Hand-over note, after a visit to a vaccination co-operative

Their crews inject poultry and lambs one after another, up to 2,000 shots a day each, and lose time filling syringes by hand. They want a hand-held, self-refilling vaccination syringe. One squeeze gives one equal dose, and letting go refills it from a vial carried on the syringe, with no hose. We plan 100,000 a year.

What they ask for:
- Dose set without steps from 0.1 to 1.0 mL and readable to 0.05 mL. Error at most 5% at 1 mL and 10% at 0.1 mL.
- At most 50 N on the hand with a thin vaccine.
- Tight at 6 bar against a blocked needle. Nothing may break when an annoyed user then grips with 300 N.
- At most 200 mm long without needle, and at most 150 g without needle and vial.
- Needles have ISO 80369-7 Luer lock hubs.
- Vials hold 100 mL and are 52 mm across and 95 mm high. The crimp cap is 20.3 to 20.8 mm across and 7.5 mm high, over a rubber stopper. The glass must be shielded from knocks against pens, and the level must stay visible.
- It comes apart by hand for washing, and every part the vaccine touches is boiled for 20 minutes. No brass in contact with vaccine.
- Works cost below 8 euros. They buy many and lose some.

Our own works will make it: a plastics moulder with a small metal shop. Its moulds have no slides that run at a slant, and they cannot form a thread longer than about 20 mm.

# The design

**What one squeeze has to do**

1. **Load cases.** Normal use is a squeeze of up to 50 N, up to 2,000 times a day. Seals are laid out for 7 bar, above the 6 bar asked. The 300 N grip on a blocked needle decides strength.

2. **Bore 7 mm, stroke 26 mm.** π/4 × 7² × 26 = 1,001 mm³, so 1 mL. A stop error of 0.1 mm is 3.8 µL, or 3.8% of the smallest dose. A 10 mm bore needs only 12.7 mm of stroke, but the same error becomes 7.9%, which uses up most of the 10% allowed. A 5.5 mm bore needs 42 mm. That adds about 16 mm to the barrel and 16 mm to the lever's opening, and makes the syringe about 209 mm long.

3. **Vial above the barrel, feeding its front end.** A vial behind the lever, feeding through the piston, would add its 95 mm to the length. Above the barrel it adds none. It leans back, 60° from the barrel, and stands upright when the needle points 30° down.

4. **Lever hinged at the heel.** The hinge lies 76.5 mm below the rod, and the palm presses 62 mm above the hinge. The hand therefore needs 76.5/62 = 1.23 times the rod's force. A hinge only 40 mm below the rod would need 40/25.5 = 1.57 times, and a swing of 39° instead of 19.7°. The rod's trunnions slide 3.5 mm in a slotted seat in the lever, so the rod runs straight.

**Setting the dose without lever play**

5. **Fixed front stop, movable rear stop.** The piston always ends on the barrel's front wall, so it empties the front at every dose. A movable front stop would leave liquid and air there at small doses. The rear stop is the flange of a sleeve that screws along the rod (M7 × 1) and meets a shoulder in the handle. Neither stop involves the lever. The range is 23.4 mm, or 23.4 turns. A silicone ring in the rod, squeezed 15%, holds the setting.

**Coming back and refilling**

6. **Return spring.** A torsion spring of 2.5 mm wire gives 24 N mm per degree. With 35° of preload it pulls the rod with 24 × 35 / 76.5 = 11 N at rest, and 17 N when squeezed. Suction takes only (12 + 4) kPa × 38.5 mm² = 0.6 N of that.

7. **Two equal ball valves.** A 4.5 mm steel ball on a 90° seat closes 8.0 mm². Its spring presses with about 0.095 N, so it opens at 12 kPa. The rim of the spring's pocket stops the ball after 0.87 mm, and a 2 mm slot across the rim leads liquid past it.

8. **Air for the vial.** A second channel in the spike ends at a small silicone umbrella valve, meant to lift at about 4 kPa. Liquid presses it shut.

**Surviving the 300 N grip**

9. **Pressure.** If the needle is blocked before the shot, the rod gets (300 × 62 − 840) / 76.5 = 232 N. On 38.5 mm² that is 6.0 MPa, or 60 bar.

10. **Barrel in PSU.** It is clear and bears boiling. A glass tube with a separate valve body means more pieces and joints; the 8 euros decide for one moulding with tube, inlet branch and dish. The wall is 2 mm, or 1.8 mm under the ticks, where the hoop stress is 6.0 × (5.3² + 3.5²) / (5.3² − 3.5²) = 15 MPa. The neck round the nose seal, under the thread's roots, is thinner: 6.0 × (4.9² + 3.7²) / (4.9² − 3.7²) = 22 MPa.

11. **Handle and lever in PA6-GF30.** Aluminium with the same walls would weigh twice as much, against a 150 g limit. Leaving out the spring, the hinge takes 300 × 14.5 / 76.5 = 57 N, so both see 57 × 62 = 3,530 N mm. The lever's straight cheek walls alone, two of 2.2 × 9.7 mm, would carry this at 51 MPa. The handle's channel section, about 810 mm⁴, sees about 32 MPa.

12. **Steel nose in two pieces.** The lock thread surrounds the Luer cone with a gap of only 1.25 mm at the cone's root. A separate nut and cone can each be turned freely. The wetted cone is 316; the nut is 303.

13. **Spike clamped by the basket.** At 60 bar the spike is pushed up with 6.0 × π/4 × 9.3² = 410 N. Eight ribs carry this to its rim, and a ledge in the screwed-on basket holds the rim down.

**Shaping the pieces for this works**

- Handle, lever, rod seat, hinge pin, sleeve, spike, vent cap and basket: injection moulded; short threads are formed in the tool.
- Barrel: moulded, with a polished parallel core for the bore. The inlet slants, so it is milled and its port drilled; then the piece is annealed.
- Push rod: moulded in acetal. Its 33.5 mm thread is too long for the moulds, so it is cut on the lathe.
- Nut and cone: turned from bar. Piston: 316, cold headed, then turned.
- Return spring: bent from wire. Valve springs: coiled. Umbrella: compression moulded.
- Bought: two balls, four silicone O-rings, one E-clip.

**Putting it together**

1. Put the sleeve into the handle from the front.
2. Fit the friction ring and seat to the rod, set the seat in the lever, and heat-stake two lips over it.
3. Lay the spring in the handle, screw the sleeve on the rod, close the lever, insert the hinge pin and stake it.
4. Fit ring and clip to the piston and press it into the rod.
5. Oil the ring and screw on the barrel until it clicks upright.
6. Load the outlet ball, then cone, seal and spring; screw on the nut.
7. Fit umbrella and vent cap to the spike. Load the inlet spring and ball, then the spike with its ring.
8. Screw on the basket, leak test, and weigh ten doses.

**Verdict on each target**

- 0.1 to 1.0 mL without steps: met, with 0.4 mm of travel beyond each end of the scale.
- Readable to 0.05 mL: met; ticks are 1.3 mm apart, with a long one every 0.25 mL. They carry no figures, so the user counts them.
- Dose error: to be tested by weighing; missed at small doses once a knock has turned the barrel, as told below.
- Refill on release: to be tested.
- 50 N squeeze: to be tested; estimate 22 to 45 N.
- 6 bar tight, 300 N grip: to be tested. The stresses above leave out the notches at the barrel's port and thread roots, and the water that nylon takes up in boiling; strength with these has to be worked out first.
- 2,000 shots a day: spring life to be tested; it works up to about 950 MPa. So is the wear of the silicone piston ring, which rubs 2,000 × 2 × 26 mm = 104 m a day.
- Length: met, about 177 mm along the needle. The basket makes it about 215 mm high, as the vial alone would.
- Mass: to be weighed; estimate 129 g.
- Luer lock: met on the drawing; 3.96 mm at the tip, 6% taper, cone 2.4 mm proud.
- Vial: the cap fits a 21.2 mm guide, and the basket is about 56 mm inside at its knee. The glass may reach full width no nearer than 17 mm to the cap's face; to be checked on the vial.
- Shielding: met against rails, along the whole vial except at the windows, where a thin rail may reach the glass's shoulder, to be checked on the vial; missed against narrow posts. The basket's rim lies 136 mm from the barrel's axis, 136 − (38.3 + 95) = 2.7 mm past the vial's end. A rim at 101.5 mm would save about 8 g, but leave the last 32 mm of glass bare, where a knock can break it and cut the user. The two scoops stay open for the fingers: a rail across one stops about 2 mm short of the glass, but a post narrower than their 28 mm can still reach it. Each scoop needs a bar across it that still lets the fingers in; the model has none yet. Pulling the vial off through them is to be tested.
- Visible level: met, through two windows and two scoops.
- Apart by hand: nut, basket and barrel unscrew, cone and spike pull out; forces to be tested.
- Boiling: to be tested. The piston stays on the handle, so the handle and lever are boiled with it; the umbrella stays shut in the spike.
- No brass: met.
- 8 euros: not costed. The one-piece barrel, moulded structure and bought rings and balls serve it.
- 100,000 a year: not shown. Rod, nut, cone, piston and barrel make 500,000 machined pieces; the metal shop's hours for them have to be worked out.

Trade-offs I accept: the whole dose range takes 23 turns; and the piston ring needs a drop of oil after washing.

One I don't accept: an estimated 20 N sideways at the vial's end turns the barrel out of its click, and half a turn moves the front stop 0.75 mm and adds 29 µL, or 29% of the smallest dose. So the need for a barrel that stays put is missed. Before release it needs a catch that fingers can open for washing and a knock can't. A stiffer click won't do, as hand and knock both turn the barrel by the basket. The hardest knock has to be measured first: 100 N at the vial's end would put 100 × 115 / 9.5 = 1,200 N on a catch at the tail's thread, so its place and strength have to be worked out together. The model doesn't have this catch; only the click holds its barrel.

The vent isn't settled either: it has no filter, so it draws pen air into the vaccine. The co-operative must be asked whether its vaccines allow that; if not, the vent cap needs a filter.

design.py (build123d, millimetres) builds the pieces and their assembly, and ends with product, the parts list, where each made piece names the folder of its shop programs. Its other words: bodies: what moves as one, the first standing still; joins: how the copies of a body hold; joints: a tree, each at 0 in the pose drawn; after: joints that move first; holds_by: the pair that keeps a setting, or hand, or load; stops: copies that meet at the end of a range; loops: pins that close a linkage; springs: their two ends; order: each copy with the way it comes from, and how far; show: about six seconds of the product at work; stands: false if it is held, hung or bolted down; comes_out: pulls right out; along: threaded on before the wire is fixed; yearly: how many are made in a year; spec: the ratings, loads, sizes and flows of such a product. Part 1 of 2:

FILE: design.py
"""Self-refilling vaccination syringe, 0.1 to 1 mL, with a vial basket."""
from functools import cache
from math import asin, atan2, cos, degrees, hypot, radians, sin, sqrt, tan

from build123d import *


AXIS_Z = 85.5  # the barrel's axis above the heel; x runs back from the Luer tip
BARREL_X, HANDLE_X, SLEEVE_X, ROD_X = 23.5, 66.5, 86.5, 89
HINGE_X, HINGE_DROP = 141.5, 76.5
DRAFT = tan(radians(0.6))

# Pump: 7 x 26 is 1 mL
BORE, STROKE, LEAST_DOSE, TICKS, TICK_ANGLE = 7, 26, 0.1, 20, 147
TUBE_D, BELL_D, FLANGE_D, FLANGE_T = 11, 22.4, 15.2, 1.8
BORE_START, BORE_END, ZERO = 2.7, 32.5, 4.5  # from the barrel's front flange
FRONT_CONE = tan(radians(31))  # the bore's front wall and the piston's face
BARREL_L = HANDLE_X - BARREL_X
NOSE_THREAD, NOSE_PITCH, NOSE_SPIGOT, NOSE_LEAD = 11, 1, 11, 1.5

# The barrel's tail: both threads are timed so that the shoulder is tight, and the vial upright, as two ribs click into the collar
TAIL_THREAD, TAIL_PITCH, TAIL_L, TAIL_BORE, TAIL_PILOT, MOUTH_D = 19, 1.5, 9, 13.1, 2.5, 19.1
CLICK, CLICK_W, CLICK_FLANK = 0.25, 2, tan(radians(35))  # the ribs spread the collar's mouth by CLICK

# Luer lock, ISO 80369-7
LUER_D, LUER_TAPER, LUER_L, LUER_PROUD, LUER_BORE = 3.96, 0.06, 9, 2.4, 1.6
LOCK_ROOT, LOCK_CREST, LOCK_LEAD, LOCK_STARTS, LOCK_GROOVE, LOCK_FLANK = 8, 7, 5, 2, 1.7, 25
NUT_TIP_D, NUT_BAND, NUT_END, NUT_THREAD_L = 10, 4.5, 23.2, 12.6
CONE_FLANGE_D, PILOT_D, PILOT_L, SEAL_CORD, SEAL_GLAND_D, SEAL_GLAND_L = 9.9, 5, 5.4, 1.5, 7.4, 2.5
NUT_BORE = NOSE_THREAD - NOSE_PITCH
SEAL_X = BARREL_X - NOSE_SPIGOT

# Two equal check valves: a steel ball on a 90 degree seat, its spring in a pocket; they open at 12 kPa
CHAMBER_D, THROAT_D, PORT_D, PORT_OFFSET, PORT_L = 5.2, 2.4, 1.4, 0.5, 7
BALL_D, POCKET_D, POCKET_L = 4.5, 3.3, 3.9
BYPASS_W, BYPASS_DEPTH = 2, 2.5  # a slot across the pocket's rim leads the liquid past the open ball
COIL_D, COIL_WIRE, COIL_TURNS, COIL_L, COIL_FREE = 3.1, 0.2, 8, 4.5, 5.8
BALL_RISE = COIL_L + sqrt(BALL_D ** 2 - (COIL_D - 2 * COIL_WIRE) ** 2) / 2  # from the pocket's floor to the ball's centre
LIFT = BALL_RISE - POCKET_L - sqrt(BALL_D ** 2 - POCKET_D ** 2) / 2  # the pocket's rim stops the ball while the coils are still open
SEAT_APEX = BALL_D / sqrt(2)
OUTLET_FLOOR = SEAL_X + PILOT_L - POCKET_L
OUTLET_X = OUTLET_FLOOR + BALL_RISE
BORE_FRONT = BORE_START - FRONT_CONE * (BORE - THROAT_D) / 2

# Inlet branch; heights run along its axis from the barrel's axis
BRANCH_X, BRANCH_ANGLE, BRANCH_D = 0.7, 60, 13.2
VALVE_FLOOR, SOCKET_FLOOR, GLAND_FLOOR, GLAND_TOP, GLAND_MOUTH = 7, 14.2, 16.4, 19, 19.4
SOCKET_D, GLAND_D, FOOT_D, FOOT_CORD = 6.2, 9.3, 6, 2
DISH_UNDER, DISH_FLOOR, DISH_TOP, DISH_THREAD, DISH_PITCH, DISH_BORE = 23, 25, 31, 37, 2, 32.6
DISH_SLOPE = tan(radians(92 - BRANCH_ANGLE))  # lets an upright core leave the dish
DISH_HOLLOW = [(0, GLAND_MOUTH), (GLAND_D / 2, GLAND_MOUTH), (GLAND_D / 2 + DISH_SLOPE * (DISH_FLOOR - GLAND_MOUTH), DISH_FLOOR),
               (DISH_BORE / 2 - DISH_SLOPE * (DISH_TOP - DISH_FLOOR), DISH_FLOOR), (DISH_BORE / 2, DISH_TOP), (0, DISH_TOP)]
INLET_STEPS = [(GLAND_D, GLAND_FLOOR), (SOCKET_D, SOCKET_FLOOR), (CHAMBER_D, VALVE_FLOOR + POCKET_L)]
BYPASS_L = CHAMBER_D - 0.2
INLET_Z = VALVE_FLOOR + BALL_RISE
FOOT_END = SOCKET_FLOOR + 0.3
DRAIN_D, DRAIN_Y = 2, 10.4

# Spike, with a guide that goes over the ISO 8362 crimp cap 20 (20.3 to 20.8 outside, 7.5 high)
SPIKE_D, SPIKE_TIP, SPIKE_POINT = 4.8, 58, 8
LIQUID_D, AIR_D, CHANNEL_OFFSET, THROAT_TOP = 1.25, 1.15, 1.15, 32.4
SPIKE_FLANGE_D = 34.4  # passes the crests of the basket's thread
SPIKE_FLANGE_TOP, CAP_SEAT, EYE, AIR_EYE = 32.6, 38.3, 44.5, 49
RIBS, RIB_T, RIB_R, RIB_FOOT = 8, 1.3, 15.6, 23.5
GUIDE_BORE, GUIDE_D, BAND_D, GUIDE_TOP, BAND_H, NOTCH = 21.2, 25.8, 24.8, 47.5, 4, 8
FINGER_ARC, SLIT, HOOK_D, HOOK_Z, HOOK_WINDOW_R = 32, 1.3, 19.6, 46.1, 7.5  # two spring fingers latch the cap

# Vent: an umbrella lies on the inner face of a cap, and lifts at 4 kPa
VENT_Z, VENT_FLOOR, VENT_SEAT, VENT_MOUTH, VENT_D, VENT_ROOM_D = 34.1, 3, 5.2, 8.5, 6.4, 5.7
VENT_PORT_D, VENT_PORT_RISE, CAP_L, CAP_WALL, CAP_HOLE, CAP_PRESS = 1.3, 1.9, 4.5, 1.3, 1.6, 0.09
UMBRELLA_D, UMBRELLA_T, UMBRELLA_HUB, UMBRELLA_DISH, UMBRELLA_PRESS = 5.2, 0.4, 1.8, 0.4, 0.2

# Basket for a 100 mL vial
BASKET_WALL, BASKET_FOOT, BASKET_KNEE, BASKET_TOP = 1.8, 23.5, 65, 136  # the vial ends at 133.3
FOOT_R, KNEE_R, TOP_R, BEAD_H, BEAD_T = 19.8, 30.3, 31.3, 2.2, 0.7
WINDOW_W, WINDOW_FROM, WINDOW_TO, SCOOP_W, SCOOP_FLOOR = 27.5, 36.5, 71.5, 28, 71.5

# Piston, rod and dose sleeve
PISTON_D, PISTON_NOSE_D, PISTON_BACK, STEM_D, GROOVE_D, GROOVE_W, PISTON_CORD = 6.9, 6.7, 2.2, 5, 4.32, 2, 1.5
PISTON_RING_D = 4.3  # squeezed 11%
SPIGOT_D, SPIGOT_L, SPIGOT_PRESS = 3.6, 10, 0.08  # cross-knurled and pressed into the rod
PISTON_X = BARREL_X + ZERO + STROKE
STEM_END = ROD_X - PISTON_X
CLIP_GROOVE_D, CLIP_D, CLIP_T = 4, 9, 0.7  # DIN 6799 E-clip 4: stops the sleeve at the full dose
OVERRUN = 0.4  # the sleeve turns so far past both ends of the scale, to take up tolerances
CLIP_BACK = SLEEVE_X - OVERRUN - PISTON_X
ROD_D, ROD_ROUND, ROD_L, HEAD_W, HEAD_H = 7.3, 68.5, 75.5, 6.8, 7
TRUNNION_D, TRUNNION_SPAN, SLOT_PLAY = 4.5, 14.4, 0.3
DOSE_THREAD, DOSE_PITCH, DOSE_THREAD_L, NUT_L, ROD_NECK_D = 7, 1, 33.5, 15, 5.6
DOSE_TRAVEL = STROKE * (1 - LEAST_DOSE)
ROD_COLLAR = SLEEVE_X + NUT_L + DOSE_TRAVEL + OVERRUN - ROD_X  # stops the sleeve at the least dose
BRAKE_X, BRAKE_D, BRAKE_CORD, BRAKE_W = 38.6, 5.5, 1.5, 2.1  # friction ring, squeezed 15% at every dose
SLEEVE_D, SLEEVE_L, FLUTES = 10.8, 44, 24
STOP_D, STOP_X, STOP_T = 12.7, 13.5, 2  # the sleeve's flange
STOP_LEAD, GATE_FLAT = 0.4, 0.5  # its lead-in to the barrel's tail, and a flat that keeps the gate's scar off the bores
STOP_BORE, SLEEVE_GUIDE_D, SLEEVE_BORE = 13, 11.5, 8.05

# Handle: rows of height, front, back and half width, from the collar's face
COLLAR_D, SHOULDER_D, COLLAR_L, WAIST_D, WAIST_X, NECK_D, BLEND = 22.6, 24, 9, 18, 17.5, 20.6, 8
GRIP = [(-85.5, 67.5, 72, 3), (-84.7, 65.3, 74, 6), (-82, 62.5, 75.5, 9.5), (-76, 57.3, 73.5, 11.3), (-69, 51.7, 68, 11.6),
        (-60, 45.7, 61.3, 11.8), (-50, 40.5, 55.8, 12), (-35, 35, 49.7, 12), (-18, 31.4, 45.4, 12), (0, 30.3, 43.7, 12),
        (16, 31.2, 44.5, 11.8), (28, 33.4, 46.2, 11.2), (37, 35.7, 47, 9.6), (42.5, 38, 46.2, 6.6), (45, 40.2, 44.6, 3.4),
        (45.6, 41.4, 43.4, 1.4)]
CHANNEL = [(-83, 67.5, 6.6), (-80, 64, 7), (-75, 59.7, 7.4), (-69, 54.9, 8), (-60, 48.6, 8.9), (-50, 43.2, 9.3), (-35, 37.6, 9.4),
           (-18, 33.9, 9.4), (0, 32.8, 9.4), (16, 33.7, 9.2), (28, 35.9, 8.6), (36, 38, 7.1), (40.5, 39.7, 4.6),
           (42.3, 40.8, 2)]
LUG_R, LUG_Y, BOSS_D, BOSS_END = 6, 9.7, 15.4, 42
HANDLE_HINGE = (HINGE_X - HANDLE_X, -HINGE_DROP)
STOP_SHOULDER = SLEEVE_X + STOP_X - HANDLE_X

# Lever: rows of height, back, depth of the round and half width, from the hinge
LEVER = [(-8, 11, 3.6, 12.2), (2, 15.8, 6, 12.2), (12, 21.8, 7.2, 12.4), (26.5, 28.7, 8, 13), (46, 34, 8.4, 13.7), (62, 35, 8.8, 14),
         (78, 33.6, 8.8, 14), (90, 30.8, 8, 13.3), (99, 27.8, 6.8, 11.3), (106, 25, 5.6, 8), (110.5, 22.6, 4.8, 4)]
LEVER_EDGE = [(6.7, 23.5), (15, 46), (16.8, 68), (16.6, 85), (17.8, 99), (20.3, 107.5)]
LEVER_TIP = (23.6, 109.7)
LEVER_ROOM_TIP = [(104, 23.3, 4.4, 6.4), (106.8, 22, 3.6, 3.6)]
LEVER_WALL, CHEEK_R, LEDGE_T, LEDGE_Y, CREASE = 2.2, 6.3, 1.6, 4.7, 15
SEAT_FRONT, SEAT_BACK, SEAT_W, SEAT_H, SEAT_Z, SEAT_WALL = 18.6, 28.6, 19.2, 8.8, 74.8, 1.8
LIP_T, LIP_L, LIP_REACH = 1.6, 7, 1.6  # two lips are heat staked over the seat
PIN_HEAD_D, PIN_HEAD_T, PIN_Y = 7.7, 1.7, 12.3
PIN_D, PIN_HOLE, PIN_END_D, PIN_END_HOLE, PIN_SHOULDER, STAKE_D, STAKE_T = 4.3, 4.6, 3.5, 3.7, 10, 6.5, 1.6
ARM_X = ROD_X + ROD_L - HINGE_X
SWING = degrees(asin(ARM_X / hypot(HINGE_DROP, STROKE - ARM_X)) + atan2(STROKE - ARM_X, HINGE_DROP))

# Return spring, 24 N mm a degree: the coil hangs round the pin; the legs lean from the vertical
WIRE, SPRING_R, SPRING_PITCH, SPRING_TURNS, SPRING_LEAN, PRELOAD = 2.5, 9, 2.6, 4, 8, 35
FRONT_LEG, FRONT_LEAN, REAR_LEG, REAR_LEAN = 36.1, 38, 31, 33
WRAP = 360 * SPRING_TURNS + 180 - FRONT_LEAN - REAR_LEAN
SPRING_RISE = SPRING_PITCH * WRAP / 360

BRANCH = Plane((BRANCH_X, 0, 0), (1, 0, 0), (0, 0, 1)).rotated((0, 90 - BRANCH_ANGLE, 0))
BRANCH_SIDE = Plane(BRANCH.origin, BRANCH.x_dir, (0, -1, 0))
BRANCH_AXIS = Axis(BRANCH.origin, BRANCH.z_dir)


def oval(z, front, back, half):
    """The grip's section: round in front, flatter behind."""
    widest = back - 0.35 * (back - front)
    with BuildSketch(Plane.XY.offset(z)) as section:
        with BuildLine():
            EllipticalCenterArc((widest, 0), widest - front, half, 90, arc_size=180)
            EllipticalCenterArc((widest, 0), back - widest, half, -90, arc_size=180)
        make_face()
    return section.sketch.face()


def trough(z, crown, depth, half, mouth, crease=0):
    """A channel's section: an oval arc with its crown at x = crown, a crease, and drafted sides out to x = mouth."""
    way = 1 if crown > mouth else -1
    spring, long = crown - way * depth, depth / (1 - sin(radians(crease)))
    wide = half + DRAFT * abs(mouth - spring)
    with BuildSketch(Plane.XY.offset(z)) as section:
        with BuildLine():
            EllipticalCenterArc((crown - way * long, 0), long, half / cos(radians(crease)), crease - 90 * way, arc_size=180 - 2 * crease)
            Polyline((spring, half), (mouth, wide), (mouth, -wide), (spring, -half))
        make_face()
    return section.sketch.face()


def clicks(x, length, play=0):
    """The two detent ribs on the barrel's pilot; with play, their grooves in the collar"""
    crest, half, root = MOUTH_D / 2 + CLICK + play, CLICK_W / 2 + play, 1
    with BuildPart() as ribs:
        with BuildSketch(Plane.YZ.offset(x)):
            Polygon((crest - root, -half - root / CLICK_FLANK), (crest, -half), (crest, half), (crest - root, half + root / CLICK_FLANK),
                    align=None)
            mirror(about=Plane.YZ)
        extrude(amount=length)
        with BuildSketch():  # lead-in
            Polygon((x + length - 1.2, crest + CLICK), (x + length, crest + CLICK), (x + length, crest - CLICK - 0.1), align=None)
        revolve(axis=Axis.X, mode=Mode.SUBTRACT)
    return ribs.part


@cache
def handle_skin():
    """Grip, horn, neck and hinge lugs, still solid."""
    with BuildPart() as skin:
        loft([oval(*row) for row in GRIP])
        with BuildSketch():
            with BuildLine():
                Polyline((38, NECK_D / 2), (38, 0), (0, 0), (0, COLLAR_D / 2), (COLLAR_L, SHOULDER_D / 2))
                TangentArc((WAIST_X, WAIST_D / 2), (COLLAR_L, SHOULDER_D / 2), tangent=(-1, 0))
                Spline((WAIST_X, WAIST_D / 2), (38, NECK_D / 2), tangents=[(1, 0), (1, 0)])
            make_face()
        revolve(axis=Axis.X)
        fillet([e for e in skin.edges(Select.NEW) if e.center().X > 28], BLEND)
        with BuildSketch(Plane.XZ.offset(LUG_Y), Plane.XZ.offset(-LUG_Y - 5)), Locations(HANDLE_HINGE):
            Circle(CHEEK_R + 0.8)
        extrude(amount=5, mode=Mode.SUBTRACT)
        with BuildSketch(Plane.XZ), Locations(HANDLE_HINGE):
            Circle(LUG_R)
        extrude(amount=LUG_Y, both=True)
    return skin.part


@cache
def handle_room():
    """The channel that hollows grip and horn from behind, round the boss that guides the sleeve."""
    with BuildPart() as room:
        loft([trough(z, crown, 0.62 * half, half, 105) for z, crown, half in CHANNEL])
        with BuildSketch():
            Polygon((30, 0), (BOSS_END, 0), (BOSS_END, BOSS_D / 2), (30, BOSS_D / 2 + 0.3), align=None)
        revolve(axis=Axis.X, mode=Mode.SUBTRACT)
    return room.part


def handle_bore():
    """The mouth for the barrel's pilot, its thread, the bore for the sleeve's flange, the rear stop and the sleeve's guide"""
    stop, guide, mouth, socket = STOP_BORE / 2, SLEEVE_GUIDE_D / 2, TAIL_PILOT + 0.3, TAIL_L + 0.5
    with BuildPart() as bore:
        with BuildSketch():
            Polygon((0, 0), (0, MOUTH_D / 2), (mouth, MOUTH_D / 2), (mouth, TAIL_THREAD / 2), (socket, TAIL_THREAD / 2), (socket, stop + 1),
                    (socket + 1, stop + 0.26), (STOP_SHOULDER, stop), (STOP_SHOULDER, guide), (BOSS_END, guide + 0.09), (BOSS_END, 0),
                    align=None)
        revolve(axis=Axis.X)
        add(clicks(0, mouth, play=0.03))
    return bore.part


def make_handle():
    with BuildPart() as handle:
        add(handle_skin())
        add(handle_room(), mode=Mode.SUBTRACT)
        add(handle_bore(), mode=Mode.SUBTRACT)
        with BuildSketch(Plane.XZ), Locations(HANDLE_HINGE):
            Circle(PIN_HOLE / 2)
        extrude(amount=PIN_Y, both=True, mode=Mode.SUBTRACT)
    return handle.part


@cache
def lever_skin():
    """The lever's round back and flat cheeks, still solid."""
    heel = tuple(CHEEK_R * Vector(1, 0).rotate(Axis.Z, -40))[:2]
    with BuildPart() as skin:
        loft([trough(*row, -12, CREASE) for row in LEVER])
        with BuildSketch(Plane.XZ):
            with BuildLine():
                Polyline(heel, (8.5, -0.5), (40, 8), (40, -20), (0, -20), (0, -CHEEK_R))
                RadiusArc((0, -CHEEK_R), heel, -CHEEK_R)
            make_face()
        extrude(amount=20, both=True, mode=Mode.SUBTRACT)
    return skin.part


def lever_front():
    """All that lies in front of the lever's open edge."""
    cheek = tuple(CHEEK_R * Vector(-1, 0).rotate(Axis.Z, -32))[:2]
    with BuildPart() as front:
        with BuildSketch(Plane.XZ):
            with BuildLine():
                RadiusArc((0, -CHEEK_R), cheek, CHEEK_R)
                edge = Spline(cheek, *LEVER_EDGE)
                TangentArc(edge @ 1, LEVER_TIP, tangent=edge % 1)
                Polyline(LEVER_TIP, (LEVER_TIP[0], 130), (-30, 130), (-30, -30), (0, -30), (0, -CHEEK_R))
            make_face()
        extrude(amount=40, both=True)
    return front.part


@cache
def lever_room():
    """The lever's channel, with the rod seat's nest; under a hard grip its lower ledges take the rod's side load."""
    rows = [(z, back - 1.1 * LEVER_WALL, depth - 1.2, half - LEVER_WALL) for z, back, depth, half in LEVER[:-2]]
    with BuildPart() as nest:
        with BuildSketch(Plane.YZ.offset(SEAT_FRONT)), Locations((LEDGE_Y + 5, SEAT_Z), (-LEDGE_Y - 5, SEAT_Z)):
            Rectangle(10, SEAT_H + 2 * LEDGE_T)
        extrude(amount=15, taper=-0.6)
        with BuildSketch(Plane.YZ.offset(SEAT_BACK)), Locations((0, SEAT_Z)):
            Rectangle(SEAT_W - 2 * DRAFT * (SEAT_BACK - SEAT_FRONT), SEAT_H + 0.05)
        extrude(amount=SEAT_FRONT - SEAT_BACK, taper=-0.6, mode=Mode.SUBTRACT)
    with BuildPart() as room:
        loft([trough(*row, -12, CREASE) for row in rows + LEVER_ROOM_TIP])
        add(nest.part, mode=Mode.SUBTRACT)
    return room.part


def lever_lips(reach):
    """The lips beside the nest, staked so far over the rod seat; with no reach they stand as moulded"""
    width = LIP_T + reach
    middle = SEAT_W / 2 + LIP_T - width / 2
    with BuildPart() as lips:
        with BuildSketch(Plane.YZ.offset(SEAT_FRONT)), Locations((middle, SEAT_Z), (-middle, SEAT_Z)):
            Rectangle(width, LIP_L)
        extrude(amount=-LIP_T * (LIP_T + LIP_REACH) / width, taper=0.6)
    return lips.part


def make_lever(reach=LIP_REACH):
    with BuildPart() as lever:
        add(lever_skin())
        add(lever_room(), mode=Mode.SUBTRACT)
        add(lever_front(), mode=Mode.SUBTRACT)
        add(lever_lips(reach))
        with BuildSketch(Plane.XZ):
            Circle(PIN_HOLE / 2)
        extrude(amount=PIN_Y + 1, mode=Mode.SUBTRACT)
        with BuildSketch(Plane.ZX):  # the far cheek takes the pin's stud
            Circle(PIN_END_HOLE / 2)
        extrude(amount=PIN_Y + 1, mode=Mode.SUBTRACT)
    return lever.part


def make_rod_seat():
    """A T-slot in which the rod's trunnions swivel and slide; pushed, the rod's round head bears on its floor as well."""
    front, back = SEAT_FRONT - ARM_X, SEAT_BACK - ARM_X
    wide, narrow = SEAT_W / 2, SEAT_W / 2 - DRAFT * (back - front)
    with BuildPart() as seat:
        with BuildSketch() as outline:
            Polygon((front, -wide), (back, -narrow), (back, narrow), (front, wide), align=None)
            chamfer(outline.vertices().group_by(Axis.X)[-1], 1.5)
        extrude(amount=SEAT_H / 2, both=True, taper=0.6)
        with BuildSketch():
            with Locations((SLOT_PLAY / 2, 0)):  # at rest the spring draws the slot's front wall against the trunnions
                Rectangle(TRUNNION_D + SLOT_PLAY, SEAT_W - 2 * SEAT_WALL)
            with Locations((back - SEAT_WALL, 0)):
                Rectangle(back - front, HEAD_W + 0.6, align=(Align.MAX, Align.CENTER))
        extrude(amount=SEAT_H / 2, both=True, taper=-0.6, mode=Mode.SUBTRACT)
    return seat.part


def make_hinge_pin():
    """A solid pin; its stud passes the far cheek and is heat staked over it"""
    r, end, head = PIN_D / 2, PIN_END_D / 2, PIN_HEAD_D / 2
    with BuildPart() as pin:
        with BuildSketch():
            with BuildLine():
                Line((0, -PIN_Y - PIN_HEAD_T), (0, PIN_Y + STAKE_T))
                TangentArc((0, PIN_Y + STAKE_T), (STAKE_D / 2, PIN_Y + 0.5), tangent=(1, 0))
                Polyline((STAKE_D / 2, PIN_Y + 0.5), (STAKE_D / 2, PIN_Y), (end, PIN_Y), (end, PIN_SHOULDER), (r - 0.2, PIN_SHOULDER),
                         (r, PIN_SHOULDER - 0.3), (r, -PIN_Y), (head, -PIN_Y), (head, -PIN_Y - 0.8))
                TangentArc((0, -PIN_Y - PIN_HEAD_T), (head, -PIN_Y - 0.8), tangent=(1, 0))
            make_face()
        revolve(axis=Axis.Y)
    return pin.part


def leg_tip(side):
    """Root and tip of the spring's front (-1) or rear (1) leg, about the coil's middle."""
    length, lean = (FRONT_LEG, radians(FRONT_LEAN)) if side < 0 else (REAR_LEG, radians(REAR_LEAN))
    root = Vector(side * SPRING_R * cos(lean), -side * SPRING_RISE / 2, -SPRING_R * sin(lean))
    return root, root + Vector(side * sin(lean), 0, cos(lean)) * length


def make_return_spring():
    (root, tip), (rear_root, rear_tip) = leg_tip(-1), leg_tip(1)
    start = Plane((0, root.Y, 0), (root.X, 0, root.Z), (0, -1, 0))
    with BuildPart() as spring:
        with BuildLine() as wire:
            Line(tip, root)
            add(start * Edge.make_helix(SPRING_PITCH, SPRING_RISE, SPRING_R))
            Line(rear_root, rear_tip)
        with BuildSketch(Plane(tip, z_dir=root - tip)):
            Circle(WIRE / 2)
        sweep(path=wire.wire(), transition=Transition.TRANSFORMED)
    return spring.part


def make_push_rod():
    r, neck, groove = ROD_D / 2, ROD_NECK_D / 2, (BRAKE_X - BRAKE_W / 2, BRAKE_X + BRAKE_W / 2)
    socket = (SPIGOT_D - SPIGOT_PRESS) / 2
    with BuildPart() as rod:
        with BuildSketch():
            Polygon((0, 0), (0, DOSE_THREAD / 2), (DOSE_THREAD_L, DOSE_THREAD / 2), (DOSE_THREAD_L, neck), (ROD_COLLAR, neck),
                    (ROD_COLLAR, r), (groove[0], r), (groove[0], BRAKE_D / 2), (groove[1], BRAKE_D / 2), (groove[1], r), (ROD_ROUND, r),
                    (ROD_ROUND, 0), align=None)
        revolve(axis=Axis.X)
        with BuildSketch(Plane.XZ):  # cross head
            with Locations((ROD_ROUND, 0)):
                Rectangle(ROD_L - ROD_ROUND, HEAD_H, align=(Align.MIN, Align.CENTER))
            with Locations((ROD_L, 0)):
                Circle(HEAD_H / 2)
        extrude(amount=HEAD_W / 2, both=True)
        with BuildSketch(Plane.XZ), Locations((ROD_L, 0)):
            Circle(TRUNNION_D / 2 + 0.03)
        extrude(amount=TRUNNION_SPAN / 2, both=True, taper=0.6)
        with BuildSketch():  # the piston's socket, and cores from both ends
            Polygon((0, 0), (0, socket), (SPIGOT_L + 1, socket), (SPIGOT_L + 1, socket - 0.12), (BRAKE_X - 3, 1.4), (BRAKE_X - 3, 0),
                    align=None)
            Polygon((BRAKE_X + 2, 0), (BRAKE_X + 2, 1.52), (ROD_L + r, 1.9), (ROD_L + r, 0), align=None)
        revolve(axis=Axis.X, mode=Mode.SUBTRACT)
    return rod.part


def make_dose_sleeve():
    r, bore, flange = SLEEVE_D / 2, SLEEVE_BORE / 2, STOP_X - STOP_T
    rise = DRAFT * (SLEEVE_L - STOP_X) / 2
    with BuildPart() as sleeve:
        with BuildSketch() as wall:
            Polygon((0, DOSE_THREAD / 2), (0, r - 0.7), (flange, r - 0.1), (flange, STOP_D / 2 - STOP_LEAD),
                    (flange + 2 * STOP_LEAD, STOP_D / 2), (STOP_X, STOP_D / 2), (STOP_X, r + rise), (SLEEVE_L, r - rise),
                    (SLEEVE_L, bore + 0.3), (SLEEVE_L - 0.7, bore), (NUT_L, bore), (NUT_L, DOSE_THREAD / 2), align=None)
            fillet(wall.vertices().group_by(Axis.X)[-1].sort_by(Axis.Y)[-1], 0.7)
        revolve(axis=Axis.X)
        split(bisect_by=Plane.XY.offset(STOP_D / 2 - GATE_FLAT), keep=Keep.BOTTOM)
        with Locations(Plane.YZ.offset(STOP_X + 0.5)), PolarLocations(r + 0.28, FLUTES):
            Cone(0.45, 0.76, SLEEVE_L - STOP_X, align=(Align.CENTER, Align.CENTER, Align.MIN), mode=Mode.SUBTRACT)
    return sleeve.part


def make_piston():
    front, nose, tip = BORE_FRONT - ZERO, PISTON_NOSE_D / 2, STEM_END + SPIGOT_L
    with BuildPart() as piston:
        with BuildSketch():
            Polygon((front, 0), (front, THROAT_D / 2), (front + FRONT_CONE * (nose - THROAT_D / 2), nose), (-GROOVE_W / 2, nose),
                    (-GROOVE_W / 2, GROOVE_D / 2), (GROOVE_W / 2, GROOVE_D / 2), (GROOVE_W / 2, PISTON_D / 2), (PISTON_BACK, PISTON_D / 2),
                    (PISTON_BACK, STEM_D / 2), (STEM_END, STEM_D / 2), (STEM_END, SPIGOT_D / 2), (tip - 0.8, SPIGOT_D / 2),
                    (tip, SPIGOT_D / 2 - 0.3), (tip, 0), align=None)
            with Locations((CLIP_BACK, CLIP_GROOVE_D / 2)):
                Rectangle(CLIP_T + 0.05, STEM_D, align=(Align.MAX, Align.MIN), mode=Mode.SUBTRACT)
        revolve(axis=Axis.X)
    return piston.part


def make_stop_clip():
    with BuildPart() as clip:
        with BuildSketch():
            Circle(CLIP_D / 2)
            Circle(CLIP_GROOVE_D / 2, mode=Mode.SUBTRACT)
            Polygon((0, -1.67), (2.2, -1.67), (CLIP_D / 2, -2.4), (CLIP_D / 2, 2.4), (2.2, 1.67), (0, 1.67), align=None, mode=Mode.SUBTRACT)
        extrude(amount=CLIP_T)
    return clip.part


def barrel_inlet():
    """The inlet's spring pocket with its bypass, the valve chamber, the socket of the spike's foot and its gland"""
    with BuildPart() as inlet:
        for d, floor in [*INLET_STEPS, (POCKET_D, VALVE_FLOOR)]:
            with BuildSketch(BRANCH.offset(floor)):
                Circle(d / 2)
            extrude(amount=DISH_TOP - floor)
        with BuildSketch(BRANCH.offset(VALVE_FLOOR + POCKET_L)):
            SlotOverall(BYPASS_L, BYPASS_W)
        extrude(amount=-BYPASS_DEPTH)
    return inlet.part


def barrel_drains():
    """Drips and rinse water leave the dish here, below the vent"""
    floor = BRANCH.from_local_coords((0, 0, DISH_FLOOR))
    with BuildPart() as drains:
        with BuildSketch(Plane.XY.offset(floor.Z)), Locations((floor.X, DRAIN_Y), (floor.X, -DRAIN_Y)):
            Circle(DRAIN_D / 2)
        extrude(amount=3.2, both=True)
    return drains.part


@cache
def barrel_body():
    """Tube, bell, valve cup, dish and braces, without the inlet and the drains."""
    r, bell, apex = TUBE_D / 2, BELL_D / 2, OUTLET_X + SEAT_APEX - BARREL_X
    tail, gland, lead = BARREL_L + TAIL_L, SEAL_GLAND_L - NOSE_SPIGOT, NOSE_THREAD / 2 - 0.65 * NOSE_PITCH
    with BuildPart() as barrel:
        with BuildSketch() as tube:
            Polygon((-NOSE_SPIGOT, 0), (-NOSE_SPIGOT, lead), (NOSE_LEAD - NOSE_SPIGOT - 0.6, lead),
                    (NOSE_LEAD - NOSE_SPIGOT, NOSE_THREAD / 2), (0, NOSE_THREAD / 2), (0.12, FLANGE_D / 2), (FLANGE_T, FLANGE_D / 2),
                    (FLANGE_T + 0.15, r), (BORE_END - 0.5, r), (BARREL_L - 4.7, bell), (BARREL_L, bell), (BARREL_L, TAIL_THREAD / 2),
                    (tail, TAIL_THREAD / 2), (tail, 0), align=None)
            fillet(tube.vertices().group_by(Axis.Y)[-1].sort_by(Axis.X)[0], 4)
        revolve(axis=Axis.X)
        add(clicks(BARREL_L, TAIL_PILOT))
        with BuildSketch(BRANCH_SIDE):  # valve cup and dish; the cup flares under the dish
            with BuildLine():
                Polyline((2.4, 4), (0, 4), (0, DISH_TOP), (DISH_THREAD / 2, DISH_TOP), (DISH_THREAD / 2, DISH_UNDER + 0.5),
                         (BRANCH_D / 2 + 1.6, DISH_UNDER - 0.2), (BRANCH_D / 2, GLAND_MOUTH))
                TangentArc((BRANCH_D / 2, GLAND_MOUTH), (2.4, 4), tangent=(0, -1))
            make_face()
        revolve(axis=BRANCH_AXIS)
        with BuildSketch(Plane.XZ):  # front brace
            with BuildLine():
                Polyline((0.2, 6), (0.2, 0), (FLANGE_T - 0.05, 0), (FLANGE_T - 0.05, 6))
                TangentArc((FLANGE_T - 0.05, 6), (7.7, 23.6), tangent=(0, 1))
                Line((7.7, 23.6), (6.2, 24.4))
                TangentArc((0.2, 6), (6.2, 24.4), tangent=(0, 1))
            make_face()
        extrude(amount=FLANGE_D / 2 - 0.2, both=True, taper=0.7)
        with BuildSketch(Plane.XZ):  # rear brace
            with BuildLine():
                RadiusArc((20.3, 4), (22.8, 14.8), 16)
                Line((22.8, 14.8), (24.4, 13.9))
                RadiusArc((24.4, 13.9), (22.1, 4), -14.2)
                Line((22.1, 4), (20.3, 4))
            make_face()
        extrude(amount=3, both=True, taper=0.7)
        with BuildSketch(BRANCH_SIDE), Locations((10, DISH_UNDER - 0.7)):  # rib under the dish
            Rectangle(7.4, 2.6)
        extrude(amount=0.7, both=True)
        with BuildSketch():  # the nose seal's gland, the outlet's chamber and seat, the pump's parallel bore and the bell's hollow
            Polygon((-NOSE_SPIGOT, 0), (-NOSE_SPIGOT, SEAL_GLAND_D / 2 + 0.35), (0.6 - NOSE_SPIGOT, SEAL_GLAND_D / 2),
                    (gland, SEAL_GLAND_D / 2), (gland, CHAMBER_D / 2 + 0.07), (apex - CHAMBER_D / 2, CHAMBER_D / 2),
                    (apex - THROAT_D / 2, THROAT_D / 2), (BORE_FRONT, THROAT_D / 2), (BORE_START, BORE / 2), (BORE_END, BORE / 2),
                    (BORE_END + 1, BORE / 2 + 0.4), (BORE_END + 4, TAIL_BORE / 2 - 0.1), (tail, TAIL_BORE / 2 + 0.05), (tail, 0),
                    align=None)
        revolve(axis=Axis.X, mode=Mode.SUBTRACT)
        with BuildSketch():  # six ribs lead the piston into the bore
            Polygon((BORE_END + 1.3, BORE / 2 + 0.8), (BARREL_L - 2, TAIL_BORE / 2 + 0.3), (BORE_END + 4, TAIL_BORE / 2 + 0.3),
                    (BORE_END + 1.3, BORE / 2 + 1.2), align=None)
        rib = extrude(amount=0.55, both=True, mode=Mode.PRIVATE)
        add([rib.rotate(Axis.X, 60 * k) for k in range(6)])
        with BuildSketch(BRANCH_SIDE):  # the dish's hollow
            Polygon(*DISH_HOLLOW, align=None)
        revolve(axis=BRANCH_AXIS, mode=Mode.SUBTRACT)
        for every, arc in ((1, 25), (5, 38)):  # a tick every 0.05 mL, a long one every 0.25
            marks = [(ZERO + STROKE * k / TICKS, r) for k in range(0, TICKS + 1, every)]
            with BuildSketch(Plane.XY.rotated((TICK_ANGLE, 0, 0))), Locations(*marks):
                Rectangle(0.3, 0.4)
            revolve(axis=Axis.X, revolution_arc=arc, mode=Mode.SUBTRACT)
    return barrel.part


def make_barrel():
    with BuildPart() as barrel:
        add(barrel_body())
        add(barrel_drains(), mode=Mode.SUBTRACT)
        add(barrel_inlet(), mode=Mode.SUBTRACT)
        with BuildSketch(BRANCH.offset(VALVE_FLOOR)), Locations((-PORT_OFFSET, 0)):  # the port opens ahead of the piston's ring
            Circle(PORT_D / 2)
        extrude(amount=-PORT_L, mode=Mode.SUBTRACT)
    return barrel.part


def make_nose_nut():
    depth = (LOCK_ROOT - LOCK_CREST) / 2 + 0.1
    with BuildPart() as nut:
        with BuildSketch():
            Polygon((LUER_PROUD, LOCK_CREST / 2), (LUER_PROUD, NUT_TIP_D / 2 - 0.3), (LUER_PROUD + 0.3, NUT_TIP_D / 2),
                    (NUT_END - NUT_BAND, FLANGE_D / 2), (NUT_END - 0.3, FLANGE_D / 2), (NUT_END, FLANGE_D / 2 - 0.3),
                    (NUT_END, NOSE_THREAD / 2), (NUT_END - NUT_THREAD_L, NOSE_THREAD / 2), (NUT_END - NUT_THREAD_L, NUT_BORE / 2),
                    (LUER_L, NUT_BORE / 2), (LUER_L, LOCK_CREST / 2), align=None)
        revolve(axis=Axis.X)
        with BuildSketch(), Locations((0, LOCK_ROOT / 2)):  # two-start lock thread
            Trapezoid(LOCK_GROOVE + 2 * depth * tan(radians(LOCK_FLANK)), depth, 90 - LOCK_FLANK, align=(Align.CENTER, Align.MAX))
        turn = sweep(path=Plane.YZ * Edge.make_helix(LOCK_LEAD, LOCK_LEAD, LOCK_ROOT / 2), is_frenet=True, mode=Mode.PRIVATE)
        for k in range(-1, 4):
            add(Pos(k * LOCK_LEAD / LOCK_STARTS, 0, 0) * turn, mode=Mode.SUBTRACT)
    return nut.part


def make_luer_cone():
    with BuildPart() as cone:
        with BuildSketch():
            Polygon((0, LUER_BORE / 2), (0, LUER_D / 2), (LUER_L, (LUER_D + LUER_TAPER * LUER_L) / 2), (LUER_L, CONE_FLANGE_D / 2),
                    (SEAL_X, CONE_FLANGE_D / 2), (SEAL_X, PILOT_D / 2), (SEAL_X + PILOT_L - 0.3, PILOT_D / 2),
                    (SEAL_X + PILOT_L, PILOT_D / 2 - 0.3), (SEAL_X + PILOT_L, POCKET_D / 2), (OUTLET_FLOOR, POCKET_D / 2),
                    (OUTLET_FLOOR, LUER_BORE / 2), align=None)
        revolve(axis=Axis.X)
        with BuildSketch(Plane.YZ.offset(SEAL_X + PILOT_L)):  # the bypass ends short of the nose seal
            Rectangle(BYPASS_W, CHAMBER_D)
        extrude(amount=-BYPASS_DEPTH, mode=Mode.SUBTRACT)
    return cone.part


def make_valve_spring():
    """The coil's room at its fitted length"""
    with BuildPart() as spring:
        with BuildSketch():
            Circle(COIL_D / 2)
            Circle(COIL_D / 2 - COIL_WIRE, mode=Mode.SUBTRACT)
        extrude(amount=COIL_L)
    return spring.part


def make_valve_ball():
    with BuildPart() as ball:
        Sphere(BALL_D / 2)
    return ball.part


def spike_throat():
    """The inlet valve's seat and the passage up the spike's foot"""
    apex = INLET_Z + SEAT_APEX
    with BuildPart() as throat:
        with BuildSketch(Plane.XZ):
            Polygon((0, FOOT_END), (apex - FOOT_END, FOOT_END), (THROAT_D / 2, apex - THROAT_D / 2), (THROAT_D / 2 - 0.18, THROAT_TOP),
                    (0, THROAT_TOP), align=None)
        revolve(axis=Axis.Z)
    return throat.part


@cache
def spike_rib():
    """Carries the pressure under the spike's foot out to the clamped rim"""
    with BuildPart() as rib:
        with BuildSketch(Plane.XY.offset(DISH_TOP)), Locations((RIB_R, 0)):
            Rectangle(RIB_R - FOOT_D / 2, RIB_T, align=(Align.MAX, Align.CENTER))
        extrude(amount=RIB_FOOT - DISH_TOP, taper=0.6)
        with BuildSketch(Plane.XZ):
            Polygon((GLAND_D / 2 - 0.5, RIB_FOOT), (RIB_R, RIB_FOOT), (RIB_R, DISH_TOP - 0.6), align=None)
        extrude(amount=RIB_T, both=True, mode=Mode.SUBTRACT)
    return rib.part


def spike_windows():
    """The room under each finger's hook, open through the flange: the core forms the hooks here, and drips drain"""
    with BuildPart() as window:
        with BuildSketch(Plane.XZ.rotated((0, 0, -FINGER_ARC / 2))):
            Polygon((HOOK_WINDOW_R, DISH_TOP), (GUIDE_BORE / 2 + 0.3, DISH_TOP), (GUIDE_BORE / 2 + 0.15, HOOK_Z - 0.95),
                    (HOOK_D / 2 - 0.1, HOOK_Z + 0.1), (HOOK_WINDOW_R + 1, HOOK_Z + 0.1), align=None)
        revolve(axis=Axis.Z, revolution_arc=FINGER_ARC)
        mirror(about=Plane.YZ)
    return window.part


def spike_socket(reach):
    """The vent's seat for its cap, the umbrella's room and the port to the air channel"""
    with BuildPart() as socket:
        for d, rise, start, end in ((VENT_D, 0, VENT_SEAT, reach), (VENT_ROOM_D, 0, VENT_FLOOR, VENT_SEAT),
                                    (VENT_PORT_D, VENT_PORT_RISE, CHANNEL_OFFSET, VENT_FLOOR)):
            with BuildSketch(Plane.XZ.offset(start)), Locations((0, VENT_Z + rise)):
                Circle(d / 2)
            extrude(amount=end - start)
    return socket.part


def make_spike():
    foot, hub, r, guide = FOOT_D / 2, GLAND_D / 2 - 0.1, SPIKE_D / 2, GUIDE_BORE / 2
    with BuildPart() as spike:
        with BuildSketch(Plane.XZ):
            Polygon((0, FOOT_END), (foot - 0.3, FOOT_END), (foot - 0.04, FOOT_END + 0.5), (foot + 0.02, GLAND_TOP), (hub - 0.1, GLAND_TOP),
                    (hub + 0.02, DISH_TOP), (SPIKE_FLANGE_D / 2, DISH_TOP), (SPIKE_FLANGE_D / 2, SPIKE_FLANGE_TOP),
                    (r + 0.2, SPIKE_FLANGE_TOP), (r, SPIKE_TIP - SPIKE_POINT), (0.15, SPIKE_TIP), (0, SPIKE_TIP), align=None)
            Polygon((guide, SPIKE_FLANGE_TOP), (GUIDE_D / 2 + 0.2, SPIKE_FLANGE_TOP), (GUIDE_D / 2, GUIDE_TOP - BAND_H - 0.3),
                    (BAND_D / 2 + 0.05, GUIDE_TOP - BAND_H), (BAND_D / 2, GUIDE_TOP), (guide + 0.7, GUIDE_TOP),
                    (guide + 0.14, GUIDE_TOP - 0.8), align=None)
        revolve(axis=Axis.Z)
        with BuildSketch(Plane.XZ.rotated((0, 0, 1 - FINGER_ARC / 2))):  # the fingers' hooks
            Polygon((HOOK_D / 2, HOOK_Z - 1.5), (guide + 1, HOOK_Z - 1.5), (guide + 1, GUIDE_TOP), (guide, GUIDE_TOP),
                    (HOOK_D / 2, HOOK_Z + 0.15), align=None)
        hook = revolve(axis=Axis.Z, revolution_arc=FINGER_ARC - 2)
        add(hook.rotate(Axis.Z, 180))
        add(spike_windows(), mode=Mode.SUBTRACT)
        with BuildSketch(Plane.XY.offset(SPIKE_FLANGE_TOP)):
            with PolarLocations(guide + 1, 2, 90):
                Rectangle(6, NOTCH - 0.3)
            for side in (1, -1):  # slits free the fingers
                with PolarLocations(guide + 1, 2, side * (FINGER_ARC / 2 + 1)):
                    Rectangle(5, SLIT)
        extrude(amount=GUIDE_TOP - SPIKE_FLANGE_TOP, taper=-0.6, mode=Mode.SUBTRACT)
        with BuildSketch(Plane.XY.offset(SPIKE_FLANGE_TOP)):  # the cap's seat, with the vent's boss
            Circle(hub)
            Rectangle(VENT_D + 2.2, VENT_MOUTH, align=(Align.CENTER, Align.MAX))
        extrude(amount=CAP_SEAT - SPIKE_FLANGE_TOP, taper=0.6)
        with BuildSketch(Plane.XY.offset(DISH_TOP)):
            Rectangle(VENT_D, VENT_MOUTH, align=(Align.CENTER, Align.MAX))
        extrude(amount=-1.2)
        with BuildSketch(Plane.XY.offset(DISH_TOP)), Locations((0, -VENT_MOUTH)):  # nothing can pool before the vent
            Rectangle(VENT_D + 0.4, SPIKE_FLANGE_D / 2, align=(Align.CENTER, Align.MAX))
        extrude(amount=SPIKE_FLANGE_TOP - DISH_TOP, mode=Mode.SUBTRACT)
        add([spike_rib().rotate(Axis.Z, 360 * (k + 0.5) / RIBS) for k in range(RIBS)])
        add([spike_throat(), spike_socket(VENT_MOUTH)], mode=Mode.SUBTRACT)
        # the liquid's low eye drains the vial; the air leaves higher, on the other side
        for side, d, floor, eye in ((1, LIQUID_D, DISH_TOP, EYE), (-1, AIR_D, VENT_Z + VENT_PORT_RISE - 0.3, AIR_EYE)):
            with BuildSketch(Plane.XY.offset(floor)), Locations((0, side * CHANNEL_OFFSET)):
                Circle(d / 2)
            extrude(amount=SPIKE_TIP - floor, taper=-0.55, mode=Mode.SUBTRACT)
            with BuildSketch(Plane.XY.offset(eye)), Locations((0, side * (CHANNEL_OFFSET + 1))):
                Rectangle(d + 0.6, 2)
            extrude(amount=SPIKE_TIP - eye, taper=-0.6, mode=Mode.SUBTRACT)
    return spike.part


def make_air_valve():
    """An umbrella, drawn free: its hub stands on the room's floor, its rim presses on the cap, and liquid presses it tighter"""
    r, hub, top = UMBRELLA_D / 2, UMBRELLA_HUB / 2, VENT_SEAT - VENT_FLOOR + UMBRELLA_PRESS
    with BuildPart() as valve:
        with BuildSketch(Plane.XZ):
            Polygon((0, UMBRELLA_DISH), (hub, UMBRELLA_DISH), (r - 0.25, 0), (r, 0), (r, UMBRELLA_T - 0.05),
                    (hub, UMBRELLA_DISH + UMBRELLA_T), (hub, top), (0, top), align=None)
        revolve(axis=Axis.Z)
    return valve.part


def make_vent_cap():
    """The umbrella's seat, with the air's way in"""
    r, hollow = (VENT_D + CAP_PRESS) / 2, VENT_D / 2 - CAP_WALL
    with BuildPart() as cap:
        with BuildSketch(Plane.XZ):
            Polygon((CAP_HOLE / 2, 0), (r - 0.15, 0), (r, -0.4), (r, -CAP_L), (hollow + 0.05, -CAP_L), (hollow, -CAP_WALL),
                    (CAP_HOLE / 2, -CAP_WALL), align=None)
        revolve(axis=Axis.Z)
    return cap.part


def basket_solid(out):
    """The basket's outside, moved out by so much."""
    with BuildPart() as solid:
        with BuildSketch(Plane.XZ) as side:
            Polygon((0, BASKET_FOOT), (FOOT_R + out, BASKET_FOOT), (KNEE_R + out, BASKET_KNEE), (TOP_R + out, BASKET_TOP + 1),
                    (0, BASKET_TOP + 1), align=None)
            fillet(side.vertices().group_by(Axis.Y)[1], 40 + out)
        revolve(axis=Axis.Z)
    return solid.part


def basket_rim(drop):
    """All that lies under the rim, lowered by so much: two tall lobes with a scoop between them."""
    with BuildPart() as under:
        with BuildSketch(Plane.YZ) as side:
            top, floor, half = BASKET_TOP - drop, SCOOP_FLOOR - drop, SCOOP_W / 2 + drop
            Polygon((-50, 0), (50, 0), (50, top), (half + 0.6, top), (half - 0.6, floor), (0.6 - half, floor), (-half - 0.6, top),
                    (-50, top), align=None)
            fillet(side.vertices().group_by(Axis.Y)[1], half - 1.5)
            fillet(side.vertices().group_by(Axis.Y)[-1].sort_by(Axis.X)[1:3], 8 - drop)
        extrude(amount=50, both=True)
    return under.part


def make_basket():
    with BuildPart() as bead:
        add(basket_solid(BEAD_T))
        add(basket_rim(BEAD_H), mode=Mode.SUBTRACT)
    with BuildPart() as hollow:
        add(basket_solid(-BASKET_WALL))
        split(bisect_by=Plane.XY.offset(SPIKE_FLANGE_TOP + BASKET_WALL))
    with BuildPart() as basket:
        add([basket_solid(0), bead.part])
        add(basket_rim(0), mode=Mode.INTERSECT)
        fillet(basket.edges().sort_by(Axis.Z)[0], 1)
        add(hollow.part, mode=Mode.SUBTRACT)
        with BuildSketch(Plane.XZ):  # thread, and the ledge that clamps the spike's flange
            Polygon((0, BASKET_FOOT), (DISH_THREAD / 2, BASKET_FOOT), (DISH_THREAD / 2, SPIKE_FLANGE_TOP),
                    (DISH_BORE / 2, SPIKE_FLANGE_TOP), (DISH_BORE / 2, WINDOW_FROM), (0, WINDOW_FROM), align=None)
        revolve(axis=Axis.Z, mode=Mode.SUBTRACT)
        with BuildSketch(Plane.XZ), Locations((0, (WINDOW_FROM + WINDOW_TO) / 2)):
            SlotOverall(WINDOW_TO - WINDOW_FROM, WINDOW_W, rotation=90)
        extrude(amount=TOP_R + 1, both=True, mode=Mode.SUBTRACT)
    return basket.part


def make_o_ring(bore, cord):
    with BuildPart() as ring:
        Torus((bore + cord) / 2, cord / 2)
    return ring.part


def on_axis(x):
    return Pos(x, 0, AXIS_Z)

ALONG_X = Rot(0, 90, 0)
MOUNT = on_axis(BARREL_X) * BRANCH.location
VENT = MOUNT * Pos(0, -VENT_SEAT, VENT_Z) * Rot(-90, 0, 0)
HINGE = Pos(HINGE_X, 0, AXIS_Z - HINGE_DROP)
SPRING = HINGE * Pos(Vector(0, 0, SPRING_R - WIRE / 2 - PIN_D / 2).rotate(Axis.Y, -SPRING_LEAN))

if __name__ == "__main__":
    ball, coil = make_valve_ball(), make_valve_spring()
    assembly = Compound(children=[
        on_axis(HANDLE_X) * make_handle(),  # Handle-1
        HINGE * make_lever(),  # Lever-1
        HINGE * Pos(ARM_X, 0, SEAT_Z) * make_rod_seat(),  # Rod seat-1
        HINGE * make_hinge_pin(),  # Hinge pin-1
        SPRING * make_return_spring(),  # Return spring-1
        on_axis(ROD_X) * make_push_rod(),  # Push rod-1
        on_axis(SLEEVE_X) * make_dose_sleeve(),  # Dose sleeve-1
        on_axis(ROD_X + BRAKE_X) * ALONG_X * make_o_ring(BRAKE_D, BRAKE_CORD),  # Friction ring-1
        on_axis(PISTON_X) * make_piston(),  # Piston-1
        on_axis(PISTON_X) * ALONG_X * make_o_ring(PISTON_RING_D, PISTON_CORD),  # Piston ring-1
        on_axis(PISTON_X + CLIP_BACK - CLIP_T) * ALONG_X * make_stop_clip(),  # Stop clip-1
        on_axis(BARREL_X) * make_barrel(),  # Barrel-1
        on_axis(0) * make_nose_nut(),  # Nose nut-1
        on_axis(0) * make_luer_cone(),  # Luer cone-1
        on_axis(SEAL_X + SEAL_GLAND_L - 1) * ALONG_X * make_o_ring(PILOT_D, SEAL_CORD),  # Nose seal-1
        on_axis(OUTLET_X) * ball,  # Valve ball-1
        on_axis(OUTLET_FLOOR) * ALONG_X * coil,  # Valve spring-1
        MOUNT * Pos(0, 0, INLET_Z) * ball,  # Valve ball-2
        MOUNT * Pos(0, 0, VALVE_FLOOR) * coil,  # Valve spring-2
        MOUNT * make_spike(),  # Spike-1
        MOUNT * Pos(0, 0, (GLAND_FLOOR + GLAND_TOP) / 2) * make_o_ring(FOOT_D, FOOT_CORD),  # Spike ring-1
        VENT * Pos(0, 0, -UMBRELLA_PRESS) * make_air_valve(),  # Air valve-1
        VENT * make_vent_cap(),  # Vent cap-1
        MOUNT * make_basket(),  # Basket-1
    ])


def point(place, *local):
    return list((place * Pos(*local)).position)


UP = list(BRANCH.z_dir)
DOWN = list(-BRANCH.z_dir)
TRUNNION = point(on_axis(ROD_X), ROD_L, 0, 0)
PALM = point(HINGE, LEVER[5][1], 0, LEVER[5][0])
DOSE_TURN = 360 * DOSE_TRAVEL / DOSE_PITCH
DOSE_RANGE = [-360 * OVERRUN / DOSE_PITCH, DOSE_TURN + 360 * OVERRUN / DOSE_PITCH]
BARREL_TURN = 360 * (TAIL_L - TAIL_PILOT) / TAIL_PITCH
CLICK_TURN = 360 * TAIL_PILOT / TAIL_PITCH
BARREL_OFF = 360 * (BARREL_L + TAIL_L - BORE_FRONT - STROKE) / TAIL_PITCH
BASKET_TURN = 360 * (DISH_TOP - BASKET_FOOT) / DISH_PITCH
NOSE_TURN = 360 * NOSE_SPIGOT / NOSE_PITCH


def thread(male, d, pitch, start, end):
    return {"male": male, "d": d, "pitch": pitch, "from": list(start), "to": list(end)}


THREADS = {
    "Handle": [thread(False, TAIL_THREAD, TAIL_PITCH, (TAIL_PILOT + 0.3, 0, 0), (TAIL_L + 0.5, 0, 0))],
    "Barrel": [thread(True, TAIL_THREAD, TAIL_PITCH, (BARREL_L + TAIL_PILOT, 0, 0), (BARREL_L + TAIL_L, 0, 0)),
               thread(True, NOSE_THREAD, NOSE_PITCH, (NOSE_LEAD - NOSE_SPIGOT, 0, 0), (0, 0, 0)),
               thread(True, DISH_THREAD, DISH_PITCH, *(BRANCH.from_local_coords((0, 0, z)) for z in (DISH_UNDER + 0.5, DISH_TOP)))],
    "Basket": [thread(False, DISH_THREAD, DISH_PITCH, (0, 0, BASKET_FOOT), (0, 0, SPIKE_FLANGE_TOP))],
    "Push rod": [thread(True, DOSE_THREAD, DOSE_PITCH, (0, 0, 0), (DOSE_THREAD_L, 0, 0))],
    "Dose sleeve": [thread(False, DOSE_THREAD, DOSE_PITCH, (0, 0, 0), (NUT_L, 0, 0))],
    "Nose nut": [thread(False, NOSE_THREAD, NOSE_PITCH, (NUT_END - NUT_THREAD_L, 0, 0), (NUT_END, 0, 0))],
}


def made(name, material, finish, **flags):
    folder = name.lower().replace(" ", "_")
    return name, {"folder": folder, "material": material, "finish": finish, "threads": THREADS.get(name, []), **flags}


product = {
    "name": "Self-refilling vaccination syringe",
    "yearly": 100000,
    "stands": False,
    "pieces": dict([
        made("Handle", "PA6-GF30", "#75838d plastic"),
        made("Lever", "PA6-GF30", "#75838d plastic", set=True),
        made("Rod seat", "acetal (POM)", "black plastic"),
        made("Hinge pin", "acetal (POM)", "black plastic", set=True),
        made("Return spring", "stainless spring steel 301", "stainless steel"),
        made("Push rod", "acetal (POM)", "black plastic"),
        made("Dose sleeve", "acetal (POM)", "black plastic"),
        made("Piston", "stainless steel 316", "stainless steel"),
        made("Barrel", "PSU", "smoked clear"),
        made("Nose nut", "stainless steel 303", "polished stainless steel"),
        made("Luer cone", "stainless steel 316", "polished stainless steel"),
        made("Valve spring", "stainless spring steel 301", "stainless steel"),
        made("Spike", "acetal (POM)", "black plastic"),
        made("Air valve", "silicone", "grey rubber"),
        made("Vent cap", "acetal (POM)", "black plastic"),
        made("Basket", "PP", "frosted clear"),
        ("Valve ball", {"bought": "BALL 4.5", "material": "stainless steel 316", "finish": "polished stainless steel"}),
        ("Stop clip", {"bought": "DIN6799 4", "material": "stainless spring steel", "finish": "stainless steel"}),
        ("Piston ring", {"bought": "ORING 4.3x1.5", "material": "silicone", "finish": "#9c3a22 rubber"}),
        ("Friction ring", {"bought": "ORING 5.5x1.5", "material": "silicone", "finish": "black rubber"}),
        ("Nose seal", {"bought": "ORING 5x1.5", "material": "silicone", "finish": "black rubber"}),
        ("Spike ring", {"bought": "ORING 6x2", "material": "silicone", "finish": "black rubber"}),
    ]),
    "bodies": {"frame": ["Handle-1"], "lever": ["Lever-1", "Rod seat-1", "Hinge pin-1"],
               "rod": ["Push rod-1", "Friction ring-1", "Piston-1", "Piston ring-1", "Stop clip-1"], "sleeve": ["Dose sleeve-1"],
               "barrel": ["Barrel-1", "Luer cone-1", "Nose seal-1", "Spike-1", "Spike ring-1", "Air valve-1", "Vent cap-1"],
               "outlet ball": ["Valve ball-1"], "inlet ball": ["Valve ball-2"], "basket": ["Basket-1"], "nose": ["Nose nut-1"]},
    "joins": [["Lever-1", "Rod seat-1", "stake"], ["Hinge pin-1", "Lever-1", "stake"], ["Stop clip-1", "Piston-1", "snap"],
              ["Piston-1", "Push rod-1", "press"], ["Vent cap-1", "Spike-1", "press"]],
